**Kick-off: club tricopter**

The works' model-flying club needs a radio-controlled tricopter on which members can learn to build, fly and tune a multirotor. They will build one this year in our own workshop and look after it themselves.

It has to use what the club already owns:
- Three-cell lithium polymer packs of 11.1 V and 2,200 mAh, 105 x 34 x 25 mm and about 180 g, on XT60 connectors.
- A six-channel receiver, 43 x 21 x 13 mm.
- A gyro board (30 x 18 mm) and an accelerometer board (24 x 14 mm). Both run on 3.3 V and answer at the same bus address. The gyro board has a pass-through port.

What it must do:
- Carry 0.33 kg under its belly: the pack, and 150 g of camera or ballast strapped on with it.
- Weigh no more than 750 g without pack and payload.
- Give a total thrust of at least twice its loaded weight, so that a learner can climb out of trouble.
- Hover for six minutes with that load and land with a fifth of the charge left.
- Turn on the spot in either direction, fully loaded.
- Fit the club's transport shelf, 850 x 750 mm, with propellers on.
- Survive a tumble that puts 50 N on any one rotor, along its shaft and toward the belly.
- Warn the pilot by sound before the pack is flat.

Members fly on dry days from short grass. At the field they have screwdrivers, small spanners, hexagon keys, cutters, tape and cable ties, but no soldering iron. A failed speed controller must be replaceable there.

Layout, materials, processes and suppliers are open.

---

**What a kilogram in the air asks for**

At the brief's limits the craft weighs 0.75 + 0.33 = 1.08 kg, or 10.6 N, so each rotor hovers at 3.5 N. The ideal power for a 254 mm propeller is 3.53^1.5 / √(2 x 1.225 x 0.0507) = 19 W. If a third of the pack's power reaches the air, three rotors draw 169 W, or 15 A. Four fifths of the pack then lasts 6.9 minutes. A 203 mm propeller needs a quarter more power and falls to about 5.5 minutes, so I take 10 x 4.5 propellers.

A 1,000 rpm/V outrunner should give about 8.5 N with one at full throttle, for about 0.14 N m and 15 A. Three give 25.5 N.

**Two tubes and a sandwich**

A Y of three equal arms uses slightly less tube, but all three roots end at the hub, which must carry their bending. In a T the crossbar runs unbroken from rotor to rotor, and only the boom ends at the joint. I choose the T, with the front rotors 490 apart and the tail rotor 411 behind. The centre of lift lies 411 / 3 = 137 behind the crossbar. The pack sits with its middle at 120 and the electronics at 144, either side of that point.

Both tubes are 15 x 25 x 1 aluminium 6063-T6, sawn and drilled in a jig. A 15 mm square tube would be lighter, but its wall has no room for the 14 mm holes that take the leads inside, nor does it back a 24 mm wide speed controller. The tumble load bends the boom most near the craft's mass. At the wire hole 128 behind the crossbar, 50 N x 283 mm = 14 N m on about 5,890 mm⁴ gives 30 MPa, against a yield near 170.

Two T-shaped plates of 3 mm plywood clamp the tubes with six M3 x 40 screws. The plywood spreads each screw's pressure toward the tube's side walls. The front motor screws bear on bare tube, so each gets a turned aluminium sleeve inside. For single pieces, routed plywood and sawn tube need no moulds or dies.

I lay the craft out on its back, because that is how it is built. The top plate goes down first and the belly plate closes the frame.

**Turning with three rotors**

Three rotors cannot cancel each other's torque, so the tail rotor leans. I use one hand of propeller throughout, which means one kind of spare. With the estimated mass and full load, a rotor hovers at 3.5 N and about 0.058 N m. The tail acts 274 mm behind the centre of lift, so it cancels 0.17 N m at asin(0.17 / (3.5 x 0.274)), about 10 degrees. At 35 degrees it makes 0.55 N m, which leaves 0.38 N m in the harder direction.

Hanging the motor on the servo's own shaft is simplest, but the tumble load would then bend the servo's spline. I give the tilt its own pivot:
- A 6 mm spindle of 42CrMo4 sits in a beech plug glued into the boom, held by two cross screws.
- The cradle turns on two 684 bearings whose centres are 10 apart. With 50 N acting 27 behind the front one, the rear bearing takes 135 N.
- The 3.98 mm journal sees 50 x 29 = 1,450 N mm at its shoulder, or 234 MPa nominal. Mild steel would be at its yield. 42CrMo4 must be ordered quenched and tempered; it then yields near 900, which leaves room for the notch at the shoulder.

The bearings slide into one bore and are fixed with retaining compound, which sets after the end screw has clamped the inner rings, so no assembly force passes through the balls.

The cradle is milled from aluminium 6061-T6. A printed one would be some thirty times more flexible and would soften beside a hot motor. A lug on its front face meets the boom's wall at 39 degrees either way, beyond the 35 that the controller asks.

The thrust line crosses the tilt axis, so thrust does not load the servo. The main load is gyroscopic. With about 5 x 10⁻⁵ kg m² at 536 rad/s in loaded hover, pitching at 3 rad/s gives 0.080 N m. The servo, through a 17 mm horn and an 18.5 mm arm, gives 0.08 x 18.5 / 17 = 0.087 N m rated and 0.24 at stall. The rated margin is thin for an estimated inertia, so the servo's heating is to be tested. Pitching that fast at full throttle takes 0.13 N m, which it can hold only briefly.

**Forty-five amps and no soldering iron**

The pack's leads meet two soldered splices, which a printed holder keeps apart and off the boom. Three pairs leave them, each ending in a keyed XT30 socket for one 25 A speed controller. Bullet connectors join the motors. The front power leads run inside the crossbar and the tail's inside the boom. The tail motor's leads loop over the cradle close to the tilt axis, where leaning hardly stretches them. Their three connectors lie side by side on the boom and end 6 short of the cradle, under a cable tie that passes through boom and plug. Hanging free, one could be pulled apart by the leaning cradle, which would stop the tail rotor in flight.

An XT30 plug is 5.2 thick, and only 5.0 is free beside a frame screw inside the tube. Changing a speed controller therefore means taking out one frame screw, drawing the leads through, and renewing its foam pad and a cable tie.

The flight controller is our own board with an ATmega328P. Since both sensor boards answer at one address, only the gyro board sits on the bus, and the accelerometer hangs on its pass-through port. A 22k and 10k divider turns a full pack's 12.6 V into 3.9 V for the processor, and a buzzer sounds under 10.5 V. I switch off the speed controllers' own cut-off so that no rotor stops alone.

Board and sensors sit on a round plywood deck, 15 mm off the top plate on standoffs. A plywood tongue between deck and standoffs reaches back to carry the receiver, which clears the boom by 1 mm. A cover on 30 mm nylon posts protects the plugs.

**Putting it together**

The crossbar is fitted out first with sleeves, feet, motors and speed controllers, and laid on the top plate. The boom follows with plug, spindle, cradle, servo, link and harness. Then come the tail's connectors with their tie, the power plugs, belly plate and frame screws, then tongue and deck, then the signal plugs. Propellers go on near the end and the cover last. For flight the strap goes round pack and plates.

**Check against the brief**

- Payload 0.33 kg: met in thrust if the 8.5 N a rotor holds. Its middle lies 17 ahead of the centre of lift, which shifts the balance by 17 x 0.33 / 1.07 = 5. The bare craft's own balance isn't shown; it has to be worked out, and again with the legs and the stiffer tail. The camera has no mount of its own. The 350 mm strap needs about 186 round pack and plates and 286 with a camera 50 thick, which leaves 64 of overlap. A 250 mm strap could take only a flat camera. The strap's hold is to be tested.
- Mass 750 g: estimated at 736 g as drawn, 676 for the pieces and about 60 for the wires. That counts the flight controller as a bare board, so its parts come on top. The 14 left will not pay for both the legs and the stiffer tail, so this counts as missed until I have worked out where weight can come off. The craft is to be weighed with both.
- Thrust twice the weight: 25.5 / 10.6 = 2.4 even at the mass limit. The 8.5 N is to be tested. All three at full throttle draw 45 A, about 20 C, and the club must confirm that its packs are rated for that.
- Six minutes: 6.9 at the mass limit and 7.0 at the estimated mass, to be tested.
- Turning both ways: met by calculation, with 0.38 N m in hand the harder way.
- Shelf 850 x 750: met, at 744 x 665 over the propeller discs.
- 50 N on a rotor: the tubes, spindle and cradle hold by calculation. The crossbar sees 50 x 228 = 11,400 N mm at an inner frame screw, or 27 MPa against a yield near 170, and the cradle's shelf 50 x 15 = 750 N mm at the barrel's end, or 17 MPa against a yield near 240. The tilt bearings' 135 N must be compared with their static rating, and the plywood joint between the tubes and the motors' own 3 x 6 bearings are to be tested.
- Sound warning: not in the model yet, where the board has only the buzzer's two holes. The buzzer must be added. Whether it carries over three rotors is to be tested.
- Speed controller changed without soldering: met, if the spare has had its connectors soldered on and its cut-off switched off in the workshop.

Weak spots, and what must change:
- There are no legs. The craft lands on its pack, or on a camera strapped under it, and can rock 6 degrees or more until a crossbar end touches. A crushed lithium pack can burn, so legs must hold pack and camera off the ground, at a cost in mass. With a camera 50 thick they must reach more than 75 below the belly plate. Their shape, their fixing and the weight to be saved for them have to be worked out.
- There is no fuse or stop button. Pulling the XT60 cuts the power. Disarming by radio stops the motors before anyone reaches for it. After building or repair, the first power-up must go through a fused lead.
- The tail's first vibration is estimated at about 150 Hz. That is above the rotor's 133 turns a second at full speed, but in hover two blades pass at about 158 Hz with the pack alone, and fully loaded at 2 x 133 x √(3.5 / 8.5) = 171 Hz. This needs a careful first run-up. The tail must be stiffened until its vibration lies well above blade passing in loaded hover; how far has to be worked out, then measured.

The model that follows still lacks the legs, the stiffer tail, and the flight controller's buzzer and other parts. All of them hold up its release.

design.py (build123d, millimetres) builds the pieces and their assembly, and ends with product, the parts list, where each made piece names the folder of its shop programs. Part 1 of 2:

FILE: design.py
"""T-frame tricopter, lying on its back on its three propeller nuts, with its cover beside it.

The crossbar runs along x and the tail points to -y. "Top" is the top in flight, which here faces the floor.
"""

from math import acos, asin, atan, atan2, cos, degrees, hypot, pi, radians, sin, sqrt, tan

from build123d import *


UP = (Align.CENTER, Align.CENTER, Align.MIN)
DOWN = (Align.CENTER, Align.CENTER, Align.MAX)
SIDES = (-1, 1)
M3_CLEAR = 3.4
M3_CLOSE = 3.2
M2_CLEAR = 2.2
TAPPING_CLEAR = 2.4

# Tubes
TUBE_W = 15
TUBE_H = 25
TUBE_WALL = 1
TUBE_EDGE = 0.5
CROSSBAR_L = 520
BOOM_END = -380
WIRE_HOLE = 14  # its edge is broken by 0.2 for the wires
WIRE_HOLE_FIRST = 55
WIRE_HOLE_PITCH = 60
WIRE_HOLE_XS = [WIRE_HOLE_FIRST + k * WIRE_HOLE_PITCH for k in range(3)]
CROSSOVER_Y = -71  # the harness's right and tail branches cross the boom here
TAIL_ENTRY_Y = -128  # the tail's wires enter the boom here
TAIL_EXIT_Y = -275
BAR_SCREWS = [(x, 0) for x in (-58, -17, 17, 58)]
BOOM_SCREWS = [(0, -26), (0, -176)]
FRAME_SCREWS = BAR_SCREWS + BOOM_SCREWS
CRUSH_SLEEVE_D = 5  # on the front foot screws, whose heads bear on the bare tube
CRUSH_SLEEVE_HOLE = 5.1  # in one wall, under the foot
CRUSH_SLEEVE_LEAD = 0.3
CRUSH_SLEEVE_L = TUBE_H - TUBE_WALL - 0.1

# Plywood
PLY = 3
PLATE_W = 140
PLATE_END = -183
STEM_W = 40
THROAT_R = 66
PLATE_CORNER = 3
SPARE_HOLE = 2.5
SPARE_HOLES = [(0, -73), (0, -144)]
BATTERY_Y = -120  # a 105 long pack lies flat here, just ahead of the rear frame screw's head
DECK_Y = -144
DECK_D = 82
TONGUE_FRONT = 39  # from the deck's centre
TONGUE_BACK = -84
TONGUE_CORNER = 6
HEAD_HOLE = 6.5  # sinks a board screw's head, clear of the rear frame screw's tip
STANDOFF_L = 12
STANDOFFS = [(sx * 14, sy * 29) for sx in SIDES for sy in SIDES]  # about the deck's centre and clear of the controller
POST_R = 37
POST_ANGLE = 39
POST_L = 30
POSTS = [(sx * POST_R * sin(radians(POST_ANGLE)), sy * POST_R * cos(radians(POST_ANGLE))) for sx in SIDES for sy in SIDES]
COVER_SLOT = (21, 10)
COVER_SLOT_AT = (-9, 18)
COVER_SLOT_TURN = 10
COVER_SLOT_R = 2
COVER_MARK = 2  # the hole that marks the front
COVER_SINK = 6  # countersunk, so that the cover lies flat
COVER_SCREW_L = 25
COVER_AT = (-291, -190)
COVER_TURN = -35

# Rotors. Heights run from the foot's seat toward the propeller.
FRONT_X = 245
TAIL_Y = -411
FOOT_D = 28
FOOT_T = 4
FOOT_HOLES = 22
COLLAR_D = 15
FOOT_H = 10
FOOT_CHAMFER = 0.4
SET_SCREW_Z = 6.5
NECK_D = 8
NECK_PLAY = 0.03
NECK_FLAT = 3.7
NECK_END = 2.5
SHAFT_D = 3
MOTOR_BEARING = (6, 2.5)  # MR63
STATOR_D = 22
STATOR_Z = 15
STATOR_L = 10
TEETH = 12
COIL_RISE = 2.2
COIL_R = (5.5, 9.8)
MAGNETS = 14
AIR_GAP = 0.3
CAN_D = 28
CAN_WALL = 0.9
CAN_Z = (12, 29)
BELL_TOP = 36
SHAFT_TIP = 43
SHAFT_FLAT = 1.2
PROP_SEAT = 46
ADAPTER_D = 13
ADAPTER_BORE_L = 8
ADAPTER_SCREW_Z = 4
ADAPTER_CHAMFER = 0.5
STUD_D = 5
STUD_THREAD = 11
STUD_TIP = 62
PROP_D = 254
PROP_PITCH = 114
HUB_D = 13
HUB_H = 6
PROP_WASHER = (5.2, 13, 2)  # bore, outside, thickness
SPINNER = (12, 14)  # the pointed nut: across, high
SPINNER_THREAD = 8.5
SPINNER_HOLE = (2, 10.5)  # for a tommy bar: across, height
SPINNER_Z = PROP_SEAT + HUB_H + PROP_WASHER[2]
BLADE = [(4, 4, 4, 4), (12, 5, 3.5, 3.6), (22, 10, 4.5, 2.6), (42, 16.5, 7.5, 2), (70, 18.5, 9.5, 1.8), (98, 14.5, 8.5, 1.4),
         (115, 10, 6.5, 1.1), (122, 7.5, 5, 1), (125.5, 5, 3, 0.9), (PROP_D / 2, 2.5, 0.5, 0.8)]  # radius, width ahead, width behind, thickness
THRUST = 8.5  # newtons a rotor at full throttle
KNOCK = 50  # newtons on the tail motor in a hard landing
PROP_TURNS = (-18, 44, 67)  # left, right, tail

# Heights above the floor
SEAT_Z = SPINNER_Z + SPINNER[1]
AXIS_Z = SEAT_Z + TUBE_H / 2
BELLY_Z = SEAT_Z + TUBE_H
TOP_PLATE_Z = SEAT_Z - PLY
TONGUE_Z = TOP_PLATE_Z - STANDOFF_L - PLY
DECK_Z = TONGUE_Z - PLY

# Tail pivot
PLUG_L = 58
PLUG_PLAY = 0.4  # filled by epoxy
PLUG_SECTION = (TUBE_W - 2 * TUBE_WALL - PLUG_PLAY, TUBE_H - 2 * TUBE_WALL - PLUG_PLAY)
SPINDLE_D = 6
SPINDLE_IN = 42
SPINDLE_CHAMFER = 0.3
SPINDLE_BORE = 6.1
SPINDLE_BORE_L = SPINDLE_IN + 1
CROSS_SCREW_YS = (-369, -344)
TILT_GAP = 1
SHOULDER_D = 5.4
BEARING = (4, 9, 4)  # 684: bore, outside, width
BEARING_RING = (5.6, 5.8)  # the inner ring's outside, and the bore of the outer ring with its balls and shields
BEARING_SEAT = 9.02  # one bore for both bearings, a sliding fit for retaining compound
SEAT_CHAMFER = 0.4
LIP = 1  # ahead of the front bearing: the cradle cannot leave aft
SHOULDER_L = TILT_GAP + LIP
JOURNAL_D = 3.98
END_THREAD = 6
END_HOLE = 7.5
BARREL_D = 14
BARREL_L = 15
BARREL_BORE = 7.8
BARREL_RIM = 0.5
BARREL_BLEND = 3
SEAT_L = BARREL_L - LIP
JOURNAL_L = SEAT_L - 0.2
SPACER_L = SEAT_L - 2 * BEARING[2]
SPACER_BORE = 4.1
SPACER_D = 5.6
CRADLE_Y = BOOM_END - TILT_GAP
SHELF_W = 17
SHELF_T = 4
SHELF_PAST = 7
SHELF_L = CRADLE_Y - TAIL_Y + SHELF_PAST + SHELF_W / 2
TAIL_FOOT_TURN = 70
ARM_R = 18.5
ARM_T = 5
ARM_BOSS = 7
TILT = 35  # the most that the controller asks
TILT_STOP = 39  # the lug meets the boom's wall, either way
LUG_D = 4
LUG_L = 4
LUG_R = (TUBE_W + LUG_D) / 2 / cos(radians(TILT_STOP))

# Servo and linkage
SERVO_L = 22.8
SERVO_W = 12.2
SERVO_EARS = 32.3
SERVO_EAR_T = 2.5
SERVO_HOLES = 27.8
SERVO_UP = 6.8
SERVO_DOWN = 15.9
SERVO_AX = 6.1
SERVO_BOSS = (11.6, 4)
SPLINE_D = 4.8
SPLINE_H = 3
SPLINE_TEETH = 21
HORN_R = 17
HORN_T = 2
HORN_TOP = SERVO_UP + SERVO_BOSS[1] + SPLINE_H + 1.2
MOUNT_T = 2
MOUNT_POST = (7, 5.5)
MOUNT_PLAY = 0.25
PILOT = 1.6
PILOT_L = 7
SERVO_X = 1
SERVO_Y = -356.5
SERVO_Z = SEAT_Z - MOUNT_T - SERVO_W / 2
SERVO_MID_Y = SERVO_Y - SERVO_AX + SERVO_L / 2
MOUNT_SCREWS = 44
MOUNT_SCREW_YS = [SERVO_MID_Y + s * MOUNT_SCREWS / 2 for s in SIDES]
BALL_D = 4.8
BALL_NECK = 3.2
BALL_FLAT = 2.4
BALL_STAND = 3.2
LINK_LEAN = 2  # the arm's ball stands ahead of the horn's, over the middle of its arc
M2_WASHER_T = 0.3
M3_WASHER_T = 0.5
SOCKET_L = 8.5
SOCKET_THREAD = 5
PUSHROD_D = 2
PUSHROD_L = 12
HORN_BALL = Vector(SERVO_X + HORN_TOP + BALL_STAND, SERVO_Y - HORN_R, SERVO_Z)
ARM_BALL = Vector(ARM_R, HORN_BALL.Y + LINK_LEAN, AXIS_Z)
BALL_SPACER_D = 4
BALL_SPACER_L = ARM_BALL.Y - BALL_STAND - CRADLE_Y

# Electrics
TAPE = 1
ESC = (50, 24, 8.6)
ESC_PAD = (40, 22)
FRONT_ESC_X = 221
TAIL_ESC_Y = -316
ESC_OUT = TUBE_W / 2 + TAPE + ESC[2] / 2
BULLET = (4.5, 20)
ESC_NOSE = (22, 7.5)  # the flat end toward the motor: wide, thick
ESC_EDGE = 2.5
FRONT_BULLET_X = 250
FRONT_BULLET_Y = -(TUBE_W / 2 + TAPE + ESC_NOSE[1] + BULLET[0] / 2)
FRONT_BULLETS = [-3.5 + k * BULLET[0] for k in (1, 0, -1)]  # heights over the tube's axis, side by side on the speed controller's nose
BULLET_TIE_X = 243.5
TAIL_BULLET_Y = -361  # clear of the leaning cradle
TAIL_BULLETS = [(-(TUBE_W + BULLET[0]) / 2, k * BULLET[0]) for k in (0, 1, -1)]  # x, height over the tube's axis, side by side on the boom
SPLICE = (8, 20)
SPLICE_Y = -96
SPLICE_RISE = 5
HOLDER_WALL = 1.6  # between the two splices, and between them and the boom
HOLDER_PLAY = 0.2
HOLDER_L = SPLICE[1] + 4
XT30 = (10.2, 5.2)  # a keyed plug on each speed controller's power lead
XT30_NOSE = (8.6, 3.9, 5.8)
XT30_SOCKET_L = 5
XT30_PLUG_L = 9.5
XT30_POLES = 5
XT30_POLE = (2, 2.8)  # pin, shank
XT30_SLEEVE = (3.6, 6)
XT30_X = (TUBE_W + XT30[1]) / 2
SOCKET_TIE_Y = -46.5
BATTERY_LEAD = 4
LEAD_X = -(TUBE_W / 2 + HOLDER_WALL + SPLICE[0] / 2)
TIE = (2.5, 1)  # cable ties: wide, thick
TIE_HEAD = (4.5, 4.5, 3.5)
TIE_Y = -150
TIE_HOLE = 3
TIE_HOLES = [(LEAD_X + s * (BATTERY_LEAD + TIE[1]) / 2, TIE_Y) for s in SIDES]
BOOM_TIE_HOLES = [(y, s * (half + TIE[1] / 2)) for y, half in ((SOCKET_TIE_Y, XT30[0] / 2), (SPLICE_Y, SPLICE_RISE + SPLICE[0] / 2), (TAIL_BULLET_Y, 1.5 * BULLET[0])) for s in SIDES]  # y, height
RECEIVER = (43, 21, 13)
RECEIVER_Y = -211
RECEIVER_Z = TONGUE_Z + PLY + TAPE
RECEIVER_SOCKET = 5.5
RECEIVER_PAD = (36, 18)
CHANNELS = 5
GYRO = (30, 18)
GYRO_Y = -8.5
ACCEL = (24, 14)
ACCEL_Y = 9.5
BOARD = 53
BOARD_T = 1.6
BOARD_CORNER = 4
BOARD_HOLES = 45
BOARD_GAP = 5
BOARD_SCREW_R = BOARD_HOLES / sqrt(2)
PIN_PITCH = 2.54
PIN = 0.64
PIN_SOCKET = 0.62  # the contacts spring apart on the pin
PIN_HOLE = 1
PLUG_H = 14
PLUG_BEND = 4.5
OUTPUT_HEADERS = [(-8, -21, 0), (21, 8, 90), (21, 12, 90), (-12, -21, 0)]  # x, y, turn: left motor, right motor, tail motor, servo
INPUT_HEADERS = [(-21, 3.7 * (k - 2), 90) for k in range(CHANNELS)]
SENSOR_HEADER = (-8, 22.5, 90)
SERIAL_HEADER = (8, 22.5, 90)
VOLTAGE_AT = (-1, -21.5)  # JST XH socket for the pack's voltage
VOLTAGE_PITCH = 2.5
VOLTAGE_SOCKET = (7.4, 5.75, 7)
VOLTAGE_PLUG = (5.7, 4.1, 7.8)
VOLTAGE_FLOOR = 2
VOLTAGE_OFF = -0.5  # the housing's middle from the pins
BUZZER_AT = (11.5, -19)
BUZZER_PITCH = 7.6
STRAP_W = 15
STRAP_T = 1.2
STRAP_Y = -192.7
XT60 = (16, 15.5, 8)
XT60_GRIP = (7, 9, 0.4)  # ribs in each face: long, wide, deep
XT60_POLES = 7.2
XT60_SLEEVE = 20
XT60_AT = (-121, -188)
XT60_TURN = -15


# Frame

def tube(plane, length):
    with BuildPart() as stock:
        with BuildSketch(plane):
            RectangleRounded(TUBE_W, TUBE_H, TUBE_EDGE)
            Rectangle(TUBE_W - 2 * TUBE_WALL, TUBE_H - 2 * TUBE_WALL, mode=Mode.SUBTRACT)
        extrude(amount=length)
    return stock.part


MOTOR_SCREWS = [(s * FRONT_X + k * FOOT_HOLES / 2, 0) for s in SIDES for k in SIDES]


def make_crossbar():
    with BuildPart() as bar:
        add(tube(Plane.YZ.offset(-CROSSBAR_L / 2), CROSSBAR_L))
        with Locations(*BAR_SCREWS, *MOTOR_SCREWS):
            Hole(M3_CLEAR / 2)
        with Locations(*[Location((x, y, -TUBE_H / 2), (180, 0, 0)) for x, y in MOTOR_SCREWS]):
            CounterSinkHole(CRUSH_SLEEVE_HOLE / 2, CRUSH_SLEEVE_HOLE / 2 + CRUSH_SLEEVE_LEAD, TUBE_H / 2, 90)
        with BuildSketch(Plane.XZ):
            with Locations(*[(s * x, 0) for s in SIDES for x in WIRE_HOLE_XS]):
                Circle(WIRE_HOLE / 2)
        extrude(amount=TUBE_W, both=True, mode=Mode.SUBTRACT)
    return bar.part


def make_boom():
    with BuildPart() as boom:
        add(tube(Plane.XZ.offset(TUBE_W / 2), -BOOM_END - TUBE_W / 2))
        with Locations(*BOOM_SCREWS):
            Hole(M3_CLEAR / 2)
        with BuildSketch(Plane.YZ):
            with Locations((CROSSOVER_Y, 0), (TAIL_ENTRY_Y, 0)):
                Circle(WIRE_HOLE / 2)
            with Locations(*BOOM_TIE_HOLES):
                Circle(TIE_HOLE / 2)
        extrude(amount=TUBE_W, both=True, mode=Mode.SUBTRACT)
        with BuildSketch(Plane.YZ):
            with Locations((TAIL_EXIT_Y, 0)):
                Circle(WIRE_HOLE / 2)
        extrude(amount=-TUBE_W, mode=Mode.SUBTRACT)
        with BuildSketch(Plane.YZ):
            with Locations(*[(y, 0) for y in CROSS_SCREW_YS]):
                Circle(M3_CLEAR / 2)
        extrude(amount=TUBE_W, mode=Mode.SUBTRACT)
        with Locations(*[(0, y) for y in MOUNT_SCREW_YS]):
            Cylinder(TAPPING_CLEAR / 2, TUBE_H, align=DOWN, mode=Mode.SUBTRACT)
    return boom.part


def t_outline():
    reach = (PLATE_W - STEM_W) / 2
    throat_end = -TUBE_W / 2 - sqrt(THROAT_R**2 - (THROAT_R - reach) ** 2)
    with BuildSketch() as outline:
        with BuildLine():
            Polyline((0, TUBE_W / 2), (PLATE_W / 2, TUBE_W / 2), (PLATE_W / 2, -TUBE_W / 2))
            RadiusArc((PLATE_W / 2, -TUBE_W / 2), (STEM_W / 2, throat_end), -THROAT_R)
            Polyline((STEM_W / 2, throat_end), (STEM_W / 2, PLATE_END), (0, PLATE_END))
            mirror(about=Plane.YZ)
        make_face()
        fillet([v for v in outline.vertices() if abs(v.X) > 1 and abs(v.Y - throat_end) > 1], PLATE_CORNER)
    return outline.sketch


def make_belly_plate():
    with BuildPart() as plate:
        extrude(t_outline(), PLY)
        with Locations(*FRAME_SCREWS):
            Hole(M3_CLEAR / 2)
        with Locations(*SPARE_HOLES):
            Hole(SPARE_HOLE / 2)
    return plate.part


def make_top_plate():
    with BuildPart() as plate:
        extrude(t_outline(), PLY)
        with Locations(*FRAME_SCREWS, *[(x, DECK_Y + y) for x, y in STANDOFFS]):
            Hole(M3_CLEAR / 2)
        with Locations(*TIE_HOLES):
            Hole(TIE_HOLE / 2)
    return plate.part


CENTRE_BOARD_SCREWS = [(0, s * BOARD_SCREW_R) for s in SIDES]
SIDE_BOARD_SCREWS = [(s * BOARD_SCREW_R, 0) for s in SIDES]


def make_tongue():
    with BuildPart() as tongue:
        with BuildSketch():
            with Locations((0, (TONGUE_FRONT + TONGUE_BACK) / 2)):
                RectangleRounded(STEM_W, TONGUE_FRONT - TONGUE_BACK, TONGUE_CORNER)
        extrude(amount=PLY)
        with Locations(*STANDOFFS):
            Hole(M3_CLEAR / 2)
        with Locations(*CENTRE_BOARD_SCREWS):
            Hole(HEAD_HOLE / 2)
    return tongue.part


def make_deck():
    with BuildPart() as deck:
        Cylinder(DECK_D / 2, PLY, align=UP)
        with Locations(*STANDOFFS, *CENTRE_BOARD_SCREWS, *SIDE_BOARD_SCREWS, *POSTS):
            Hole(M3_CLEAR / 2)
    return deck.part


def make_cover():
    with BuildPart() as cover:
        with BuildSketch():
            Circle(DECK_D / 2)
            with Locations(COVER_SLOT_AT):
                RectangleRounded(*COVER_SLOT, COVER_SLOT_R, rotation=COVER_SLOT_TURN, mode=Mode.SUBTRACT)
        extrude(amount=PLY)
        with Locations(*[Location(at, (180, 0, 0)) for at in POSTS]):
            CounterSinkHole(M3_CLEAR / 2, COVER_SINK / 2, counter_sink_angle=90)
        with Locations((0, POST_R)):
            Hole(COVER_MARK / 2)
    return cover.part


def make_battery_strap():
    with BuildPart() as strap:
        with BuildSketch(Plane.XZ):
            half = [(STEM_W / 2, 0), (STEM_W / 2, PLY), (TUBE_W / 2, BELLY_Z - TONGUE_Z)]
            inside = Polygon(*half, *[(-x, z) for x, z in half[::-1]], align=None)
            offset(amount=STRAP_T)
            add(inside, mode=Mode.SUBTRACT)
        extrude(amount=STRAP_W / 2, both=True)
    return strap.part


# Rotors

def turned(*profile):
    """A solid of revolution about z, from (radius, z) points."""
    with BuildPart() as solid:
        with BuildSketch(Plane.XZ):
            Polygon(*profile, align=None)
        revolve(axis=Axis.Z)
    return solid.part


def ring(bore, outside, length, start=0):
    with BuildPart() as solid:
        with BuildSketch(Plane.XY.offset(start)):
            Circle(outside / 2)
            Circle(bore / 2, mode=Mode.SUBTRACT)
        extrude(amount=length)
    return solid.part


def make_crush_sleeve():
    return ring(M3_CLEAR, CRUSH_SLEEVE_D, CRUSH_SLEEVE_L)


def make_motor_foot():
    with BuildPart() as foot:
        Cylinder(FOOT_D / 2, FOOT_T, align=UP)
        Cylinder(COLLAR_D / 2, FOOT_H, align=UP)
        Hole(NECK_D / 2)
        chamfer(foot.edges().group_by(Axis.Z)[-1], FOOT_CHAMFER)
        with Locations(*[(s * FOOT_HOLES / 2, 0) for s in SIDES]):
            Hole(3 / 2)  # tapped M3
        with Locations(Plane.XZ.shift_origin((0, 0, SET_SCREW_Z))):
            Cylinder(3 / 2, COLLAR_D, align=UP, mode=Mode.SUBTRACT)  # tapped M3 for the set screw
    return foot.part


TUBE_TOP = STATOR_Z + STATOR_L + 1
MOTOR_BEARING_ZS = (NECK_END, TUBE_TOP - MOTOR_BEARING[1])
COIL_Z = STATOR_Z - COIL_RISE


def make_motor_base():
    neck = (NECK_D - NECK_PLAY) / 2
    with BuildPart() as base:
        add(turned((0, NECK_END), (neck - 0.3, NECK_END), (neck, NECK_END + 0.3), (neck, FOOT_H), (5.2, FOOT_H), (5.2, STATOR_Z),
                   (NECK_D / 2, STATOR_Z), (NECK_D / 2, TUBE_TOP), (0, TUBE_TOP)))
        Hole(SHAFT_D / 2 + 0.2)
        with Locations(*[(0, 0, z) for z in MOTOR_BEARING_ZS]):
            Cylinder(MOTOR_BEARING[0] / 2, MOTOR_BEARING[1], align=UP, mode=Mode.SUBTRACT)
        with Locations((0, -NECK_FLAT - 1, SET_SCREW_Z)):
            Box(NECK_D, 2, 3.6, mode=Mode.SUBTRACT)
    return base.part


def make_motor_stator():
    with BuildPart() as stator:
        with BuildSketch(Plane.XY.offset(STATOR_Z)):
            Circle(STATOR_D / 2)
            Circle(COIL_R[1] + 0.2, mode=Mode.SUBTRACT)
            with PolarLocations(STATOR_D / 2, TEETH, 180 / TEETH):
                Rectangle(4, 1.4, mode=Mode.SUBTRACT)
            with PolarLocations(7.6, TEETH):
                Rectangle(5.6, 1.6)
            Circle(COIL_R[0] - 0.2)
            Circle(NECK_D / 2, mode=Mode.SUBTRACT)
        extrude(amount=STATOR_L)
    return stator.part


def make_motor_winding():
    with BuildPart() as winding:
        add(ring(2 * COIL_R[0], 2 * COIL_R[1], STATOR_L + 2 * COIL_RISE, COIL_Z))
        with Locations((0, 0, COIL_Z + 0.8)):
            with PolarLocations(7.6, TEETH, 180 / TEETH):
                Box(6, 0.5, 2 * STATOR_L, align=UP, mode=Mode.SUBTRACT)
        with Locations((0, 0, STATOR_Z)):
            with PolarLocations(7.6, TEETH):
                Box(6, 1.6, STATOR_L, align=UP, mode=Mode.SUBTRACT)
    return winding.part


def make_motor_bearing():
    return ring(SHAFT_D + 0.06, *MOTOR_BEARING)


def make_motor_can():
    return ring(CAN_D - 2 * CAN_WALL, CAN_D, CAN_Z[1] - CAN_Z[0], CAN_Z[0])


def make_motor_magnets():
    with BuildPart() as magnets:
        with BuildSketch(Plane.XY.offset(CAN_Z[0] + 0.5)):
            Circle(CAN_D / 2 - CAN_WALL)
            Circle(STATOR_D / 2 + AIR_GAP, mode=Mode.SUBTRACT)
            with PolarLocations(STATOR_D / 2 + AIR_GAP, MAGNETS):
                Rectangle(3, 1.4, mode=Mode.SUBTRACT)
        extrude(amount=STATOR_L + 4)
    return magnets.part


def make_motor_bell():
    rim, inside = CAN_Z[1], CAN_D / 2 - CAN_WALL
    with BuildPart() as bell:
        add(turned((SHAFT_D / 2, TUBE_TOP + 0.1), (2.1, TUBE_TOP + 0.1), (2.1, rim - 2), (4.5, rim - 1), (inside, rim - 1), (inside, rim),
                   (CAN_D / 2, rim), (CAN_D / 2, rim + 1), (6, BELL_TOP), (SHAFT_D / 2, BELL_TOP)))
        with PolarLocations(9.2, 6):
            Cylinder(2.5, 2 * BELL_TOP, align=UP, mode=Mode.SUBTRACT)  # cooling holes
    return bell.part


def make_motor_shaft():
    r, groove = SHAFT_D / 2, NECK_END - 0.6
    with BuildPart() as shaft:
        add(turned((0, 1), (r, 1), (r, groove), (1.15, groove), (1.15, groove + 0.5), (r, groove + 0.5), (r, SHAFT_TIP - 0.3), (r - 0.3, SHAFT_TIP), (0, SHAFT_TIP)))
        with Locations(*[(0, s * (SHAFT_FLAT + 1), BELL_TOP + ADAPTER_SCREW_Z) for s in SIDES]):
            Box(SHAFT_D, 2, 3.4, mode=Mode.SUBTRACT)
    return shaft.part


def make_motor_circlip():
    with BuildPart() as clip:
        add(ring(2.3, 5, 0.5, NECK_END - 0.6))
        with Locations((2, 0, 0)):
            Box(3, 1.8, 2 * NECK_END, align=UP, mode=Mode.SUBTRACT)
    return clip.part


def make_propeller_adapter():
    hub, stud, seat, tip, edge = ADAPTER_D / 2, STUD_D / 2, PROP_SEAT - BELL_TOP, STUD_TIP - BELL_TOP, ADAPTER_CHAMFER
    with BuildPart() as adapter:
        add(turned((0, 0), (hub - edge, 0), (hub, edge), (hub, seat - edge), (hub - edge, seat), (stud, seat), (stud, tip - edge), (stud - edge, tip), (0, tip)))
        Cylinder(SHAFT_D / 2, ADAPTER_BORE_L, align=UP, mode=Mode.SUBTRACT)
        Cone(SHAFT_D / 2 + 0.3, SHAFT_D / 2, 0.3, align=UP, mode=Mode.SUBTRACT)
        with Locations(Plane.XZ.shift_origin((0, 0, ADAPTER_SCREW_Z))):
            Hole(3 / 2)  # tapped M3 for two set screws, which balance each other
    return adapter.part


def make_propeller():
    with BuildPart() as blade:
        for radius, ahead, behind, thick in BLADE:
            slope = min(atan(PROP_PITCH / (2 * pi * radius)), radians(2.2 * radius))
            half = (ahead + behind) / 2 / cos(slope)
            with BuildSketch(Plane((radius, (ahead - behind) / 2, HUB_H / 2), x_dir=(0, cos(slope), sin(slope)), z_dir=(1, 0, 0))):
                with BuildLine():
                    for rise in (0.65 * thick, -0.35 * thick):  # the back is rounder than the face
                        Bezier((half, 0), (half, 4 / 3 * rise), (-half / 2, 4 / 3 * rise), (-half, 0))
                make_face()
        loft()
    with BuildPart() as propeller:
        Cylinder(HUB_D / 2, HUB_H, align=UP)
        with PolarLocations(0, 2):
            add(blade.part)
        Hole(STUD_D / 2 + 0.05)
    return propeller.part


def make_propeller_nut():
    r, height, skirt, point = SPINNER[0] / 2, SPINNER[1], 3, 1
    with BuildPart() as nut:
        with BuildSketch(Plane.XZ):
            with BuildLine():
                Polyline((point, height), (0, height), (0, 0), (r, 0), (r, skirt))
                TangentArc((r, skirt), (point, height), tangent=(0, 1))
            make_face()
        revolve(axis=Axis.Z)
        Cylinder(STUD_D / 2, SPINNER_THREAD, align=UP, mode=Mode.SUBTRACT)
        with Locations(Plane.XZ.shift_origin((0, 0, SPINNER_HOLE[1]))):
            Hole(SPINNER_HOLE[0] / 2)
    return nut.part


# Tail pivot. These pieces have their origin on the tilt axis.

def make_boom_plug():
    with BuildPart() as plug:
        with BuildSketch(Plane.XZ):
            Rectangle(*PLUG_SECTION)
        extrude(amount=-PLUG_L)
        with Locations(Plane.XZ):
            Hole(SPINDLE_BORE / 2, SPINDLE_BORE_L)
        with BuildSketch(Plane.YZ):
            with Locations(*[(y - BOOM_END, 0) for y in CROSS_SCREW_YS]):
                Circle(M3_CLEAR / 2)
            with Locations(*[(y - BOOM_END, z) for y, z in BOOM_TIE_HOLES if y == TAIL_BULLET_Y]):
                Circle(TIE_HOLE / 2)
        extrude(amount=TUBE_W, both=True, mode=Mode.SUBTRACT)
        with Locations(*[(0, y - BOOM_END, -PLUG_SECTION[1] / 2) for y in MOUNT_SCREW_YS]):
            Cylinder(PILOT / 2, PILOT_L, align=UP, mode=Mode.SUBTRACT)
    return plug.part


def make_tilt_spindle():
    tip, shank, journal, edge = SHOULDER_L + JOURNAL_L, SPINDLE_D / 2, JOURNAL_D / 2, SPINDLE_CHAMFER
    with BuildPart() as spindle:
        add(turned((0, -SPINDLE_IN), (shank - edge, -SPINDLE_IN), (shank, edge - SPINDLE_IN), (shank, 0), (SHOULDER_D / 2, shank - SHOULDER_D / 2),
                   (SHOULDER_D / 2, SHOULDER_L), (journal, SHOULDER_L), (journal, tip - edge), (journal - edge, tip), (0, tip)))
        with Locations((0, 0, tip)):
            Hole(2 / 2, END_THREAD)  # tapped M2
            Hole(1.6 / 2, END_HOLE)
        with BuildSketch(Plane.YZ):
            with Locations(*[(0, BOOM_END - y) for y in CROSS_SCREW_YS]):
                Circle(3 / 2)  # tapped M3
        extrude(amount=SPINDLE_D, both=True, mode=Mode.SUBTRACT)
    return spindle.part


def make_bearing_spacer():
    return ring(SPACER_BORE, SPACER_D, SPACER_L)


TAIL_SCREWS = [(s * FOOT_HOLES / 2 * cos(radians(TAIL_FOOT_TURN)), s * FOOT_HOLES / 2 * sin(radians(TAIL_FOOT_TURN))) for s in SIDES]


def taut(circles, grow=0):
    """The straight runs of a band drawn clockwise round circles (x, y, radius), and grow outside them."""
    runs = []
    for (x, y, r), (u, v, s) in zip(circles, circles[1:] + circles[:1]):
        out = atan2(v - y, u - x) + acos((r - s) / hypot(u - x, v - y))
        runs.append([(a + (c + grow) * cos(out), b + (c + grow) * sin(out)) for a, b, c in ((x, y, r), (u, v, s))])
    return runs


def band(circles, grow=0):
    """The face inside such a band."""
    runs = taut(circles, grow)
    with BuildSketch() as face:
        with BuildLine():
            for before, run, (_, _, r) in zip(runs[-1:] + runs, runs, circles):
                if r + grow:
                    RadiusArc(before[1], run[0], r + grow)
                Line(*run)
        make_face()
    return face.sketch


SHELF_Z = (-TUBE_H / 2, SHELF_T - TUBE_H / 2)
BARREL_SECTION = [(-SHELF_W / 2, SHELF_Z[0], 0), (-SHELF_W / 2, SHELF_Z[1], 0), (0, 0, BARREL_D / 2), (SHELF_W / 2, SHELF_Z[1], 0), (SHELF_W / 2, SHELF_Z[0], 0)]
ARM_SECTION = [(-SHELF_W / 2 - BARREL_RIM, SHELF_Z[0], 0), (0, 0, BARREL_D / 2 + BARREL_RIM), (ARM_R, 0, ARM_BOSS / 2), (SHELF_W / 2 + BARREL_RIM, SHELF_Z[0], 0)]


def make_tilt_cradle():
    # Black aluminium, like a metal blade grip: it bears the motor's heat and the screws' clamp, and the tail's first mode, about 150 Hz
    motor = TAIL_Y - CRADLE_Y
    with BuildPart() as cradle:
        with BuildSketch(Plane.XZ):
            Rectangle(3 * ARM_R, 3 * ARM_R)
        extrude(amount=ARM_T)
        with BuildSketch(Plane.XZ):
            add(band(BARREL_SECTION))
        extrude(amount=BARREL_L)
        fillet(cradle.faces().filter_by(Plane.XZ).sort_by(Axis.Y)[1].inner_wires()[0].edges(), BARREL_BLEND)
        with BuildSketch(Plane.XZ):
            add(band(ARM_SECTION))
        extrude(amount=BARREL_L, mode=Mode.INTERSECT)
        with BuildSketch(Plane.XY.offset(SHELF_Z[0])):
            Rectangle(SHELF_W, SHELF_PAST - motor, align=(Align.CENTER, Align.MAX))
            with Locations((0, motor - SHELF_PAST)):
                Circle(SHELF_W / 2)
            with Locations(*[(x, motor + y) for x, y in TAIL_SCREWS]):
                Circle(M3_CLEAR / 2, mode=Mode.SUBTRACT)
        extrude(amount=SHELF_T)
        with Locations(Plane.XZ):
            with Locations((LUG_R, 0)):
                Cylinder(LUG_D / 2, LUG_L, align=DOWN)
            with Locations((ARM_R, 0)):
                Hole(M2_CLEAR / 2)
            Hole(BARREL_BORE / 2)
            with Locations((0, 0, BARREL_L)):
                CounterSinkHole(BEARING_SEAT / 2, BEARING_SEAT / 2 + SEAT_CHAMFER, SEAT_L, 90)
    return cradle.part


# Servo and linkage

def make_servo_mount():
    post_y = SERVO_L / 2 + MOUNT_PLAY + MOUNT_POST[1] / 2
    with BuildPart() as mount:
        with BuildSketch():
            RectangleRounded(TUBE_W, MOUNT_SCREWS + 7, 3)
        extrude(amount=-MOUNT_T)
        with Locations(*[(SERVO_X - MOUNT_POST[0] / 2, s * post_y) for s in SIDES]):
            Box(*MOUNT_POST, MOUNT_T + SERVO_W, align=DOWN)
        with Locations(*[(0, s * MOUNT_SCREWS / 2) for s in SIDES]):
            Hole(TAPPING_CLEAR / 2)
        with BuildSketch(Plane.YZ):
            with Locations(*[(s * SERVO_HOLES / 2, SERVO_Z - SEAT_Z) for s in SIDES]):
                Circle(0.9)
        extrude(amount=TUBE_W, both=True, mode=Mode.SUBTRACT)
    return mount.part


def make_servo_case():
    mid = SERVO_AX - SERVO_L / 2
    with BuildPart() as case:
        with Locations((mid, 0, -SERVO_DOWN)):
            Box(SERVO_L, SERVO_W, SERVO_UP + SERVO_DOWN, align=UP)
        fillet(case.edges().filter_by(Axis.Z), 0.6)
        for z in (3.6, -10):  # seams of lid and floor
            with BuildSketch(Plane.XY.offset(z)):
                with Locations((mid, 0)):
                    Rectangle(SERVO_L + 1, SERVO_W + 1)
                    Rectangle(SERVO_L - 0.5, SERVO_W - 0.5, mode=Mode.SUBTRACT)
            extrude(amount=0.25, mode=Mode.SUBTRACT)
        with BuildSketch():
            with Locations((mid, 0)):
                RectangleRounded(SERVO_EARS, SERVO_W, 1)
                with GridLocations(SERVO_HOLES, 0, 2, 1):
                    Circle(1.15, mode=Mode.SUBTRACT)
        extrude(amount=SERVO_EAR_T)
        with BuildSketch(Plane.XY.offset(SERVO_UP)):
            Circle(SERVO_BOSS[0] / 2)
            with Locations((-6.6, 0)):
                Circle(2.8)
        extrude(amount=SERVO_BOSS[1])
        with Locations((0, 0, SERVO_UP + SERVO_BOSS[1])):
            Hole(SPLINE_D / 2 + 0.05, 2)
    return case.part


def spline():
    with BuildSketch(Plane.XY.offset(SERVO_UP + SERVO_BOSS[1])) as teeth:
        Circle(SPLINE_D / 2)
        with PolarLocations(SPLINE_D / 2, SPLINE_TEETH):
            Rectangle(0.5, 0.3, mode=Mode.SUBTRACT)
    return teeth.sketch


def make_servo_output():
    collar = SERVO_UP + SERVO_BOSS[1]
    with BuildPart() as output:
        with Locations((0, 0, collar)):
            Cylinder(SPLINE_D / 2, 2, align=DOWN)
        extrude(spline(), SPLINE_H)
        with Locations((0, 0, collar + SPLINE_H)):
            Hole(2 / 2, 4.5)
    return output.part


def make_servo_horn():
    with BuildPart() as horn:
        with Locations((0, 0, HORN_TOP)):
            Cylinder(5, SPLINE_H + 0.7, align=DOWN)
        with BuildSketch(Plane.XY.offset(HORN_TOP)):
            Polygon((0, -3.5), (HORN_R, -2.5), (HORN_R, 2.5), (0, 3.5), align=None)
            with Locations((HORN_R, 0)):
                Circle(2.5)
        extrude(amount=-HORN_T)
        extrude(spline(), SPLINE_H, mode=Mode.SUBTRACT)
        Hole(M2_CLEAR / 2)
        with Locations((HORN_R, 0)):
            Hole(2 / 2)
    return horn.part


def make_link_ball():
    with BuildPart() as ball:
        Sphere(BALL_D / 2)
        add(turned((0, -BALL_STAND), (2, -BALL_STAND), (2, 0.3 - BALL_STAND), (BALL_NECK / 2, -2.3), (BALL_NECK / 2, BALL_FLAT), (0, BALL_FLAT)))
        Hole(1.05)
    return ball.part


def make_link_socket():
    with BuildPart() as socket:
        Cylinder(3.5, 2.2)
        with Locations(Plane.YZ):
            add(turned((0, 2.6), (1, 2.6), (1.9, 4), (1.9, SOCKET_L), (0, SOCKET_L)))
            with Locations((0, 0, SOCKET_L)):
                Hole(PUSHROD_D / 2, SOCKET_THREAD)
        Sphere(BALL_D / 2 + 0.03, mode=Mode.SUBTRACT)
    return socket.part


def make_pushrod():
    with BuildPart() as rod:
        Cylinder(PUSHROD_D / 2, PUSHROD_L, align=UP)  # M2 all along
        chamfer(rod.edges().filter_by(GeomType.CIRCLE), 0.2)
    return rod.part


def make_ball_spacer():
    return ring(M2_CLEAR, BALL_SPACER_D, BALL_SPACER_L)


# Electrics

def pad(length, width):
    with BuildPart() as tape:
        with BuildSketch():
            RectangleRounded(length, width, 1)
        extrude(amount=TAPE)
    return tape.part


def make_esc_pad():
    return pad(*ESC_PAD)


def make_receiver_pad():
    return pad(*RECEIVER_PAD)


def make_sensor_pad():
    return pad(*ACCEL)


def make_esc_sleeve():
    """The battery end lies at -x, the taped face at z = 0."""
    length, width, thick = ESC
    with BuildPart() as sleeve:
        for x, w, t in ((-25, 22, 8.5), (-22, width, 9.6), (-15, width, 9.6), (-12, 23, 8.4), (-9, width, thick), (16, width, thick), (19, *ESC_NOSE), (25, *ESC_NOSE)):
            with BuildSketch(Plane.YZ.offset(x)):
                with Locations((0, t / 2)):
                    RectangleRounded(w, t, ESC_EDGE)
        loft(ruled=True)
        with Locations((3.5, 0, thick)):
            Box(24, 18, 0.8)  # the heat plate stands out under the sleeve
        add(make_esc_board(), mode=Mode.SUBTRACT)
        with BuildSketch(Plane.YZ):
            with Locations((0, thick / 2 - 0.5)):
                RectangleRounded(17, 4, 1.5)
        extrude(amount=length, both=True, mode=Mode.SUBTRACT)
    return sleeve.part


def make_esc_board():
    length = ESC[0] - 4
    with BuildPart() as board:
        with Locations((0, 0, 2.2)):
            Box(length, 19.5, 1.2, align=UP)
        with Locations((3.5, 0, 3.4)):
            with GridLocations(7.5, 9, 3, 2):
                Box(6, 5, 3.1, align=UP)  # six switches
        with Locations((3.5, 0, 6.5)):
            Box(23, 17, 1.5, align=UP)
        with Locations((-18.5, 0, 5.4)):
            Cylinder(3.2, 17, rotation=(90, 0, 0))  # capacitor
        with Locations(*[(s * (length / 2 - 1), 0, 3.4) for s in SIDES]):
            Box(2, 15, 2, align=UP)  # solder pads
    return board.part


def make_bullet_connector():
    r, half = BULLET[0] / 2, BULLET[1] / 2
    return turned((0, -half), (r - 0.7, -half), (r, 2 - half), (r, half - 2), (r - 0.7, half), (0, half))


def make_harness_splice():
    with BuildPart() as splice:
        Cylinder(SPLICE[0] / 2, SPLICE[1])
        chamfer(splice.edges().filter_by(GeomType.CIRCLE), 0.5)
    return splice.part


def make_lead_tie():
    width, thick = TIE
    with BuildPart() as tie:
        with BuildSketch(Plane.XZ) as loop:
            inside = Rectangle(BATTERY_LEAD, PLY + 2 * BATTERY_LEAD, align=(Align.CENTER, Align.MIN))
            inside = fillet(loop.vertices().group_by(Axis.Y)[-1], BATTERY_LEAD / 2 - 0.1)
            offset(amount=thick)
            add(inside, mode=Mode.SUBTRACT)
        extrude(amount=width / 2, both=True)
        Box(*TIE_HEAD, align=DOWN)
    return tie.part


def cable_tie(circles, head):
    """A tie drawn tight round circles in the xz plane. Its head stands on their +x side, at head (x, z)."""
    with BuildPart() as tie:
        with BuildSketch(Plane.XZ):
            add(band(circles, TIE[1]))
            add(band(circles), mode=Mode.SUBTRACT)
        extrude(amount=TIE[0] / 2, both=True)
        with Locations(Plane.YZ.offset(head[0]).shift_origin((head[0], 0, head[1]))):
            Box(*TIE_HEAD, align=UP)
    return tie.part


def make_bullet_tie():
    """Round a front speed controller's nose, whose taped face lies at x = 0, and its three bullet connectors."""
    width, thick = ESC_NOSE
    corner, r = width / 2 - ESC_EDGE, BULLET[0] / 2
    return cable_tie([(ESC_EDGE, -corner, ESC_EDGE), (ESC_EDGE, corner, ESC_EDGE), (thick - ESC_EDGE, corner, ESC_EDGE),
                      (thick + r, FRONT_BULLETS[0], r), (thick + r, FRONT_BULLETS[-1], r), (thick - ESC_EDGE, -corner, ESC_EDGE)], (thick + 2 * r, FRONT_BULLETS[1]))


XT30_OUT = TUBE_W / 2 + XT30[1]


def make_socket_tie():
    """Through the boom and round the front sockets, one on each side of it."""
    return cable_tie([(sx * XT30_OUT, sz * XT30[0] / 2, 0) for sx, sz in ((-1, -1), (-1, 1), (1, 1), (1, -1))], (XT30_OUT, 0))


def make_splice_tie():
    """Through the boom, round both splices in their holder on the left and the tail's socket on the right."""
    r = SPLICE[0] / 2
    right = [(TUBE_W / 2, SPLICE_RISE + r, 0), (XT30_OUT, XT30[0] / 2, 0)]
    return cable_tie([(LEAD_X, -SPLICE_RISE, r), (LEAD_X, SPLICE_RISE, r), *right, *[(x, -z, 0) for x, z, _ in right[::-1]]], (XT30_OUT, 0))


def make_connector_tie():
    """Through the boom and its plug, round the tail's three bullet connectors."""
    r, x = BULLET[0] / 2, TAIL_BULLETS[0][0]
    return cable_tie([(x, -2 * r, r), (x, 2 * r, r), (TUBE_W / 2, 3 * r, 0), (TUBE_W / 2, -3 * r, 0)], (TUBE_W / 2, 0))


def make_splice_holder():
    """Two troughs that keep plus and minus apart and off the boom, which lies under z = 0."""
    trough = SPLICE[0] + 2 * HOLDER_PLAY
    with BuildPart() as holder:
        with BuildSketch(Plane.YZ):
            Rectangle(2 * (SPLICE_RISE + HOLDER_WALL) + trough, HOLDER_WALL + SPLICE[0] - HOLDER_PLAY, align=(Align.CENTER, Align.MIN))
            with Locations(*[(s * SPLICE_RISE, HOLDER_WALL + trough) for s in SIDES]):
                SlotOverall(2 * trough, trough, rotation=90, mode=Mode.SUBTRACT)
        extrude(amount=HOLDER_L / 2, both=True)
        with Locations(*[(0, s * (SPLICE_RISE + SPLICE[0])) for s in SIDES]):
            Box(TIE[0] + 1, SPLICE[0] + 2 * HOLDER_PLAY, 2 * SPLICE[0], align=UP, mode=Mode.SUBTRACT)  # the tie's way
    return holder.part


def keyed(width, thick):
    """An XT30's section, with its minus side pointed."""
    with BuildSketch() as section:
        Rectangle(width, thick)
        chamfer(section.vertices().group_by(Axis.X)[0], thick / 5)
    return section.sketch


def make_power_socket():
    """An XT30 pair meets at z = 0, with the plug above."""
    with BuildPart() as socket:
        extrude(keyed(*XT30), -XT30_SOCKET_L)
        extrude(keyed(*XT30_NOSE[:2]), XT30_NOSE[2])
        with GridLocations(XT30_POLES, 0, 2, 1):
            Hole(XT30_POLE[1] / 2)
    return socket.part


def make_power_plug():
    with BuildPart() as housing:
        extrude(keyed(*XT30), XT30_PLUG_L)
        extrude(keyed(*XT30_NOSE[:2]), XT30_NOSE[2], mode=Mode.SUBTRACT)
        with GridLocations(XT30_POLES, 0, 2, 1):
            Hole(XT30_POLE[1] / 2)
    return housing.part


def make_power_socket_pole():
    pin, shank, sleeve, end = XT30_POLE[0] / 2, XT30_POLE[1] / 2, XT30_SLEEVE[0] / 2, -XT30_SOCKET_L - XT30_SLEEVE[1]
    return turned((0, end), (sleeve, end), (sleeve, -XT30_SOCKET_L), (shank, -XT30_SOCKET_L), (shank, XT30_NOSE[2]), (pin, XT30_NOSE[2]), (pin, 0), (0, 0))


def make_power_plug_pole():
    pin, shank, sleeve, end = XT30_POLE[0] / 2, XT30_POLE[1] / 2, XT30_SLEEVE[0] / 2, XT30_PLUG_L + XT30_SLEEVE[1]
    return turned((0, 0.5), (pin - 0.4, 0.5), (pin, 1.2), (pin, XT30_NOSE[2]), (shank, XT30_NOSE[2]), (shank, XT30_PLUG_L), (sleeve, XT30_PLUG_L), (sleeve, end), (0, end))


def make_xt60_housing():
    with BuildPart() as housing:
        with BuildSketch(Plane.YZ) as section:
            Rectangle(XT60[1], XT60[2])
            chamfer(section.vertices().group_by(Axis.X)[-1], 2.5)
        extrude(amount=-XT60[0])
        with BuildSketch(Plane.YZ.offset(-XT60[0])) as mouth:
            Rectangle(XT60[1] - 1.8, XT60[2] - 1.8)
            chamfer(mouth.vertices().group_by(Axis.X)[-1], 2)
        extrude(amount=8, mode=Mode.SUBTRACT)
        with BuildSketch(Plane.YZ):
            with GridLocations(XT60_POLES, 0, 2, 1):
                Circle(1.75)
        extrude(amount=-XT60[0], mode=Mode.SUBTRACT)
        with Locations(*[(-XT60_GRIP[0] / 2 - 1, -1, s * XT60[2] / 2) for s in SIDES]):
            with GridLocations(XT60_GRIP[0] / 4, 0, 4, 1):
                Box(XT60_GRIP[0] / 6, XT60_GRIP[1], 2 * XT60_GRIP[2], mode=Mode.SUBTRACT)
    return housing.part


def make_xt60_pole():
    return turned((0, 1 - XT60[0]), (1.3, 1 - XT60[0]), (1.75, 2 - XT60[0]), (1.75, 0), (2.6, 0), (2.6, 6), (2.3, 8), (2.3, XT60_SLEEVE), (0, XT60_SLEEVE))


def pin_row(count):
    return [(0, (k - (count - 1) / 2) * PIN_PITCH) for k in range(count)]


def make_flight_controller():
    with BuildPart() as board:
        with BuildSketch():
            RectangleRounded(BOARD, BOARD, BOARD_CORNER)
            with GridLocations(BOARD_HOLES, BOARD_HOLES, 2, 2):
                Circle(M3_CLOSE / 2, mode=Mode.SUBTRACT)
            for (x, y, turn), count in [(h, 3) for h in OUTPUT_HEADERS + INPUT_HEADERS] + [(SENSOR_HEADER, 4), (SERIAL_HEADER, 6)]:
                with Locations(Location((x, y), turn)):
                    with Locations(*pin_row(count)):
                        Circle(PIN_HOLE / 2, mode=Mode.SUBTRACT)
            for at, pitch in ((VOLTAGE_AT, VOLTAGE_PITCH), (BUZZER_AT, BUZZER_PITCH)):
                with Locations(at):
                    with GridLocations(pitch, 0, 2, 1):
                        Circle(PIN_HOLE / 2, mode=Mode.SUBTRACT)
        extrude(amount=BOARD_T)
    return board.part


def header(count):
    with BuildPart() as strip:
        Box(PIN_PITCH, count * PIN_PITCH, PIN_PITCH, align=UP)
        with Locations(*[(x, y, -3) for x, y in pin_row(count)]):
            Box(PIN, PIN, 9 + PIN_PITCH, align=UP)
    return strip.part


def plug(count):
    with BuildPart() as housing:
        with BuildSketch() as section:
            Rectangle(2.5, count * PIN_PITCH + 0.1)
            chamfer(section.vertices().group_by(Axis.X)[-1], 0.5)  # the key
        extrude(amount=PLUG_H)
        with Locations(*pin_row(count)):
            Box(PIN_SOCKET, PIN_SOCKET, 6.5, align=UP, mode=Mode.SUBTRACT)
    return housing.part


def make_servo_header():
    return header(3)


def make_sensor_header():
    return header(4)


def make_servo_plug():
    return plug(3)


def make_sensor_plug():
    return plug(4)


def voltage_plug_section(play=0):
    with BuildSketch() as section:
        with Locations((0, VOLTAGE_OFF)):
            Rectangle(VOLTAGE_PLUG[0] + play, VOLTAGE_PLUG[1] + play)
        with Locations(*[(s * (VOLTAGE_PLUG[0] / 2 - 0.8), VOLTAGE_OFF + VOLTAGE_PLUG[1] / 2) for s in SIDES]):
            Rectangle(0.8 + play, 1.7)  # the keys
    return section.sketch


def make_voltage_header():
    with BuildPart() as socket:
        with Locations((0, VOLTAGE_OFF)):
            Box(*VOLTAGE_SOCKET, align=UP)
        extrude(voltage_plug_section(0.2).moved(Pos(0, 0, VOLTAGE_FLOOR)), VOLTAGE_SOCKET[2], mode=Mode.SUBTRACT)
        with Locations(*[(s * VOLTAGE_PITCH / 2, 0, -3) for s in SIDES]):
            Box(PIN, PIN, 9, align=UP)
    return socket.part


def make_voltage_plug():
    with BuildPart() as housing:
        extrude(voltage_plug_section(), VOLTAGE_PLUG[2])
        with GridLocations(VOLTAGE_PITCH, 0, 2, 1):
            Box(PIN_SOCKET, PIN_SOCKET, 4.5, align=UP, mode=Mode.SUBTRACT)
    return housing.part


def sensor(length, width, chips):
    with BuildPart() as board:
        Box(length, width, 1, align=UP)
        with Locations((0, 0, 1)):
            with GridLocations(7, 0, chips, 1):
                Box(5, 5, 1.2, align=UP)
    return board.part


def make_gyro_board():
    return sensor(*GYRO, 3)


def make_accelerometer_board():
    return sensor(*ACCEL, 2)


RECEIVER_PINS = RECEIVER_SOCKET - RECEIVER[0] / 2
RECEIVER_ROW = 5.7  # height of the middle pins
RECEIVER_YS = [(k - 2) * PIN_PITCH for k in range(CHANNELS)]


def make_receiver_case():
    length, width, height = RECEIVER
    with BuildPart() as case:
        Box(length, width, height, align=UP)
        fillet(case.edges().filter_by(Axis.X), 1.2)
        with Locations((-0.5, 0, 1)):
            Box(length - 1, width - 2, height - 2, align=UP, mode=Mode.SUBTRACT)
        with Locations((length / 2, -7, height - 2.5)):
            Box(3, 2.4, 1.8, mode=Mode.SUBTRACT)  # the aerial's way out
    return case.part


def make_receiver_board():
    length, width, height = RECEIVER
    with BuildPart() as board:
        with Locations((0, 0, height - 3)):
            Box(length - 2, width - 2, 1, align=UP)
        with Locations((RECEIVER_PINS + 1.25, 0, height - 3)):
            Box(2.5, 16, 8.4, align=DOWN)
        with Locations((6, 0, height - 3)):
            Box(18, 13, 2.5, align=DOWN)  # radio module
        with Locations(*[(RECEIVER_PINS - 2.5, y, RECEIVER_ROW + z) for y in RECEIVER_YS for _, z in pin_row(3)]):
            Box(5, PIN, PIN)
    return board.part


def make_receiver_aerial():
    with BuildPart() as aerial:
        with BuildLine() as path:
            JernArc((0, 0), (1, 0), 6, 55)
            JernArc(path.line @ 1, path.line % 1, 60, 20)
        with BuildSketch(Plane.YZ):
            Circle(0.8)
        sweep()
    return aerial.part

# Standard parts

def screw(d, length, head_d, head_h, socket=0):
    """A pan head with a cross recess, or a cap head with a hexagon socket."""
    with BuildPart() as part:
        Cylinder(head_d / 2, head_h, align=UP)
        fillet(part.edges().group_by(Axis.Z)[-1], head_h * (0.1 if socket else 0.5))
        Cylinder(d / 2, length, align=DOWN)
        chamfer(part.edges().group_by(Axis.Z)[0], 0.12 * d)
        with BuildSketch(Plane.XY.offset(head_h)):
            if socket:
                RegularPolygon(socket / 2, 6, major_radius=False)
            else:
                Rectangle(d, d / 4)
                Rectangle(d / 4, d)
        extrude(amount=-0.55 * head_h, mode=Mode.SUBTRACT)
    return part.part


def make_m3_screw(length):
    return screw(3, length, 5.6, 2.4)


def make_m2_screw(length):
    return screw(2, length, 3.8, 2, socket=1.5)


def make_tapping_screw(length):
    return screw(2.2, length, 4.2, 1.8)


def make_cover_screw():
    with BuildPart() as part:
        add(turned((0, 0), (COVER_SINK / 2, 0), (1.5, 1.5 - COVER_SINK / 2), (1.5, 0.4 - COVER_SCREW_L), (1.1, -COVER_SCREW_L), (0, -COVER_SCREW_L)))
        Box(COVER_SINK, 0.8, 0.7, align=DOWN, mode=Mode.SUBTRACT)
    return part.part


def make_set_screw(length):
    with BuildPart() as part:
        Cylinder(3 / 2, length, align=DOWN)
        chamfer(part.edges().group_by(Axis.Z)[0], 0.36)
        with BuildSketch():
            RegularPolygon(0.75, 6, major_radius=False)
        extrude(amount=-1.2, mode=Mode.SUBTRACT)
    return part.part


def make_hexagon(d, flats, height, collar=0):
    """A nut or standoff; a lock nut has a collar."""
    with BuildPart() as part:
        with BuildSketch():
            RegularPolygon(flats / 2, 6, major_radius=False)
        extrude(amount=height)
        if collar:
            Cylinder(flats / 2 - 0.2, height + collar, align=UP)
        Hole(d / 2)
    return part.part


def make_bearing_inner():
    return ring(BEARING[0], BEARING_RING[0], BEARING[2])


def make_bearing_outer():
    return ring(BEARING_RING[1], BEARING[1], BEARING[2])


# Places

def facing(at, way, x=None):
    """A place whose z points the given way."""
    return Location(Plane(origin=at, z_dir=way, x_dir=x))


FLIP = Rot(180, 0, 0)
MOTOR_XY = [(-FRONT_X, 0), (FRONT_X, 0), (0, TAIL_Y)]
FEET = [Pos(x, y, SEAT_Z) * Rot(0, 0, turn) * FLIP for (x, y), turn in zip(MOTOR_XY, (0, 0, TAIL_FOOT_TURN))]
ROTORS = [Pos(x, y, SEAT_Z) * Rot(0, 0, turn) * FLIP for (x, y), turn in zip(MOTOR_XY, PROP_TURNS)]
ON_DECK = Pos(0, DECK_Y, 0)
ON_BOARD = Pos(0, DECK_Y, DECK_Z - BOARD_GAP) * Rot(0, 0, 45) * FLIP
HEADERS = [ON_BOARD * Pos(x, y, BOARD_T) * Rot(0, 0, turn) for x, y, turn in OUTPUT_HEADERS + INPUT_HEADERS + [SENSOR_HEADER]]
ON_VOLTAGE = ON_BOARD * Pos(*VOLTAGE_AT, BOARD_T)
ON_RECEIVER = Pos(0, RECEIVER_Y, RECEIVER_Z)
RECEIVER_PLUGS = [ON_RECEIVER * facing((RECEIVER_PINS, y, RECEIVER_ROW), (-1, 0, 0), (0, 1, 0)) for y in RECEIVER_YS]
ESC_PADS = [facing((s * FRONT_ESC_X, -TUBE_W / 2, AXIS_Z), (0, -1, 0), (s, 0, 0)) for s in SIDES] + [facing((-TUBE_W / 2, TAIL_ESC_Y, AXIS_Z), (-1, 0, 0), (0, -1, 0))]
ON_SERVO = facing((SERVO_X, SERVO_Y, SERVO_Z), (1, 0, 0), (0, -1, 0))
ON_XT60 = Pos(*XT60_AT, XT60[2] / 2) * Rot(0, 0, XT60_TURN)
XT30S = [facing((s * XT30_X, y + way * XT30_SOCKET_L / 2, AXIS_Z), (0, way, 0), (0, 0, 1)) for s, y, way in ((-1, SOCKET_TIE_Y, 1), (1, SOCKET_TIE_Y, 1), (1, SPLICE_Y, -1))]
ON_COVER = Pos(*COVER_AT) * Rot(0, 0, COVER_TURN)
AFT = (0, -1, 0)
LINK = (ARM_BALL - HORN_BALL).normalized()
LINK_ACROSS = LINK.cross(Vector(AFT))


def horn_angle(tilt):
    """Where the servo stands at this lean of the tail."""
    across, rise = ARM_R * cos(radians(tilt)) - HORN_BALL.X, AXIS_Z - SERVO_Z - ARM_R * sin(radians(tilt))
    aft = SERVO_Y - ARM_BALL.Y
    reach = hypot(aft, rise)
    link = (ARM_BALL - HORN_BALL).length ** 2 - across**2
    return degrees(asin((link - HORN_R**2 - reach**2) / (2 * HORN_R * reach)) + atan(aft / rise))


# Wiring

def lead(d, colour, *corners, tilts_from=None):
    """A wire through its corners, each rounded as widely as its neighbours allow. From the corner tilts_from on, it goes with the cradle."""
    points = [Vector(*c) for c in corners]
    ways = [(b - a).normalized() for a, b in zip(points, points[1:])]
    spans = [(b - a).length for a, b in zip(points, points[1:])]
    halves = [0, *(tan(radians(a.get_angle(b)) / 2) for a, b in zip(ways, ways[1:])), 0]
    through = [("frame", points[0], ways[0])]
    for k in range(1, len(points) - 1):
        radius = 0.98 * min(spans[k - 1] / (halves[k - 1] + halves[k]), spans[k] / (halves[k] + halves[k + 1]), 9 * d)
        body = "cradle" if tilts_from and k >= tilts_from else "frame"
        through += [(body, points[k] + way * side * radius * halves[k], way) for side, way in zip(SIDES, ways[k - 1:k + 1])]
    through.append((through[-1][0], points[-1], ways[-1]))
    return {"d": d, "finish": colour + " plastic", "through": [[body, list(at), list(way)] for body, at, way in through]}


def spot(place, x=0, y=0, z=0):
    return tuple((place * Pos(x, y, z)).position)


def into_plug(index, y):
    """The last two corners of a wire that rises into a plug on the flight controller."""
    return spot(HEADERS[index], 0, y, PIN_PITCH + PLUG_H + PLUG_BEND), spot(HEADERS[index], 0, y, PIN_PITCH + PLUG_H)


LANE = TUBE_W / 2 - 3  # wires pass the frame screws this far from a tube's middle
ESC_END = ESC[0] / 2 - 2
UNDER_DECK = DECK_Z - 4
UNDER_PLUGS = DECK_Z - BOARD_GAP - BOARD_T - PIN_PITCH - PLUG_H - PLUG_BEND
THREE_WIRES = ((-1, "black"), (0, "red"), (1, "white"))
SERVO_WIRES = ((-1, "#5a241a"), (0, "red"), (1, "#d8481c"))


def through_crossbar(s, z):
    inner, outer = WIRE_HOLE_XS[0], WIRE_HOLE_XS[-1]
    return [(s * (FRONT_ESC_X - ESC_END), -ESC_OUT, z), (s * (outer + 9), -ESC_OUT, z), (s * (outer - 5), -LANE, z), (s * (inner + 2), -LANE, z)]


def toward_boom(z):
    return [(-ESC_OUT, TAIL_ESC_Y + ESC_END, z), (-ESC_OUT, TAIL_EXIT_Y - 10, z)]
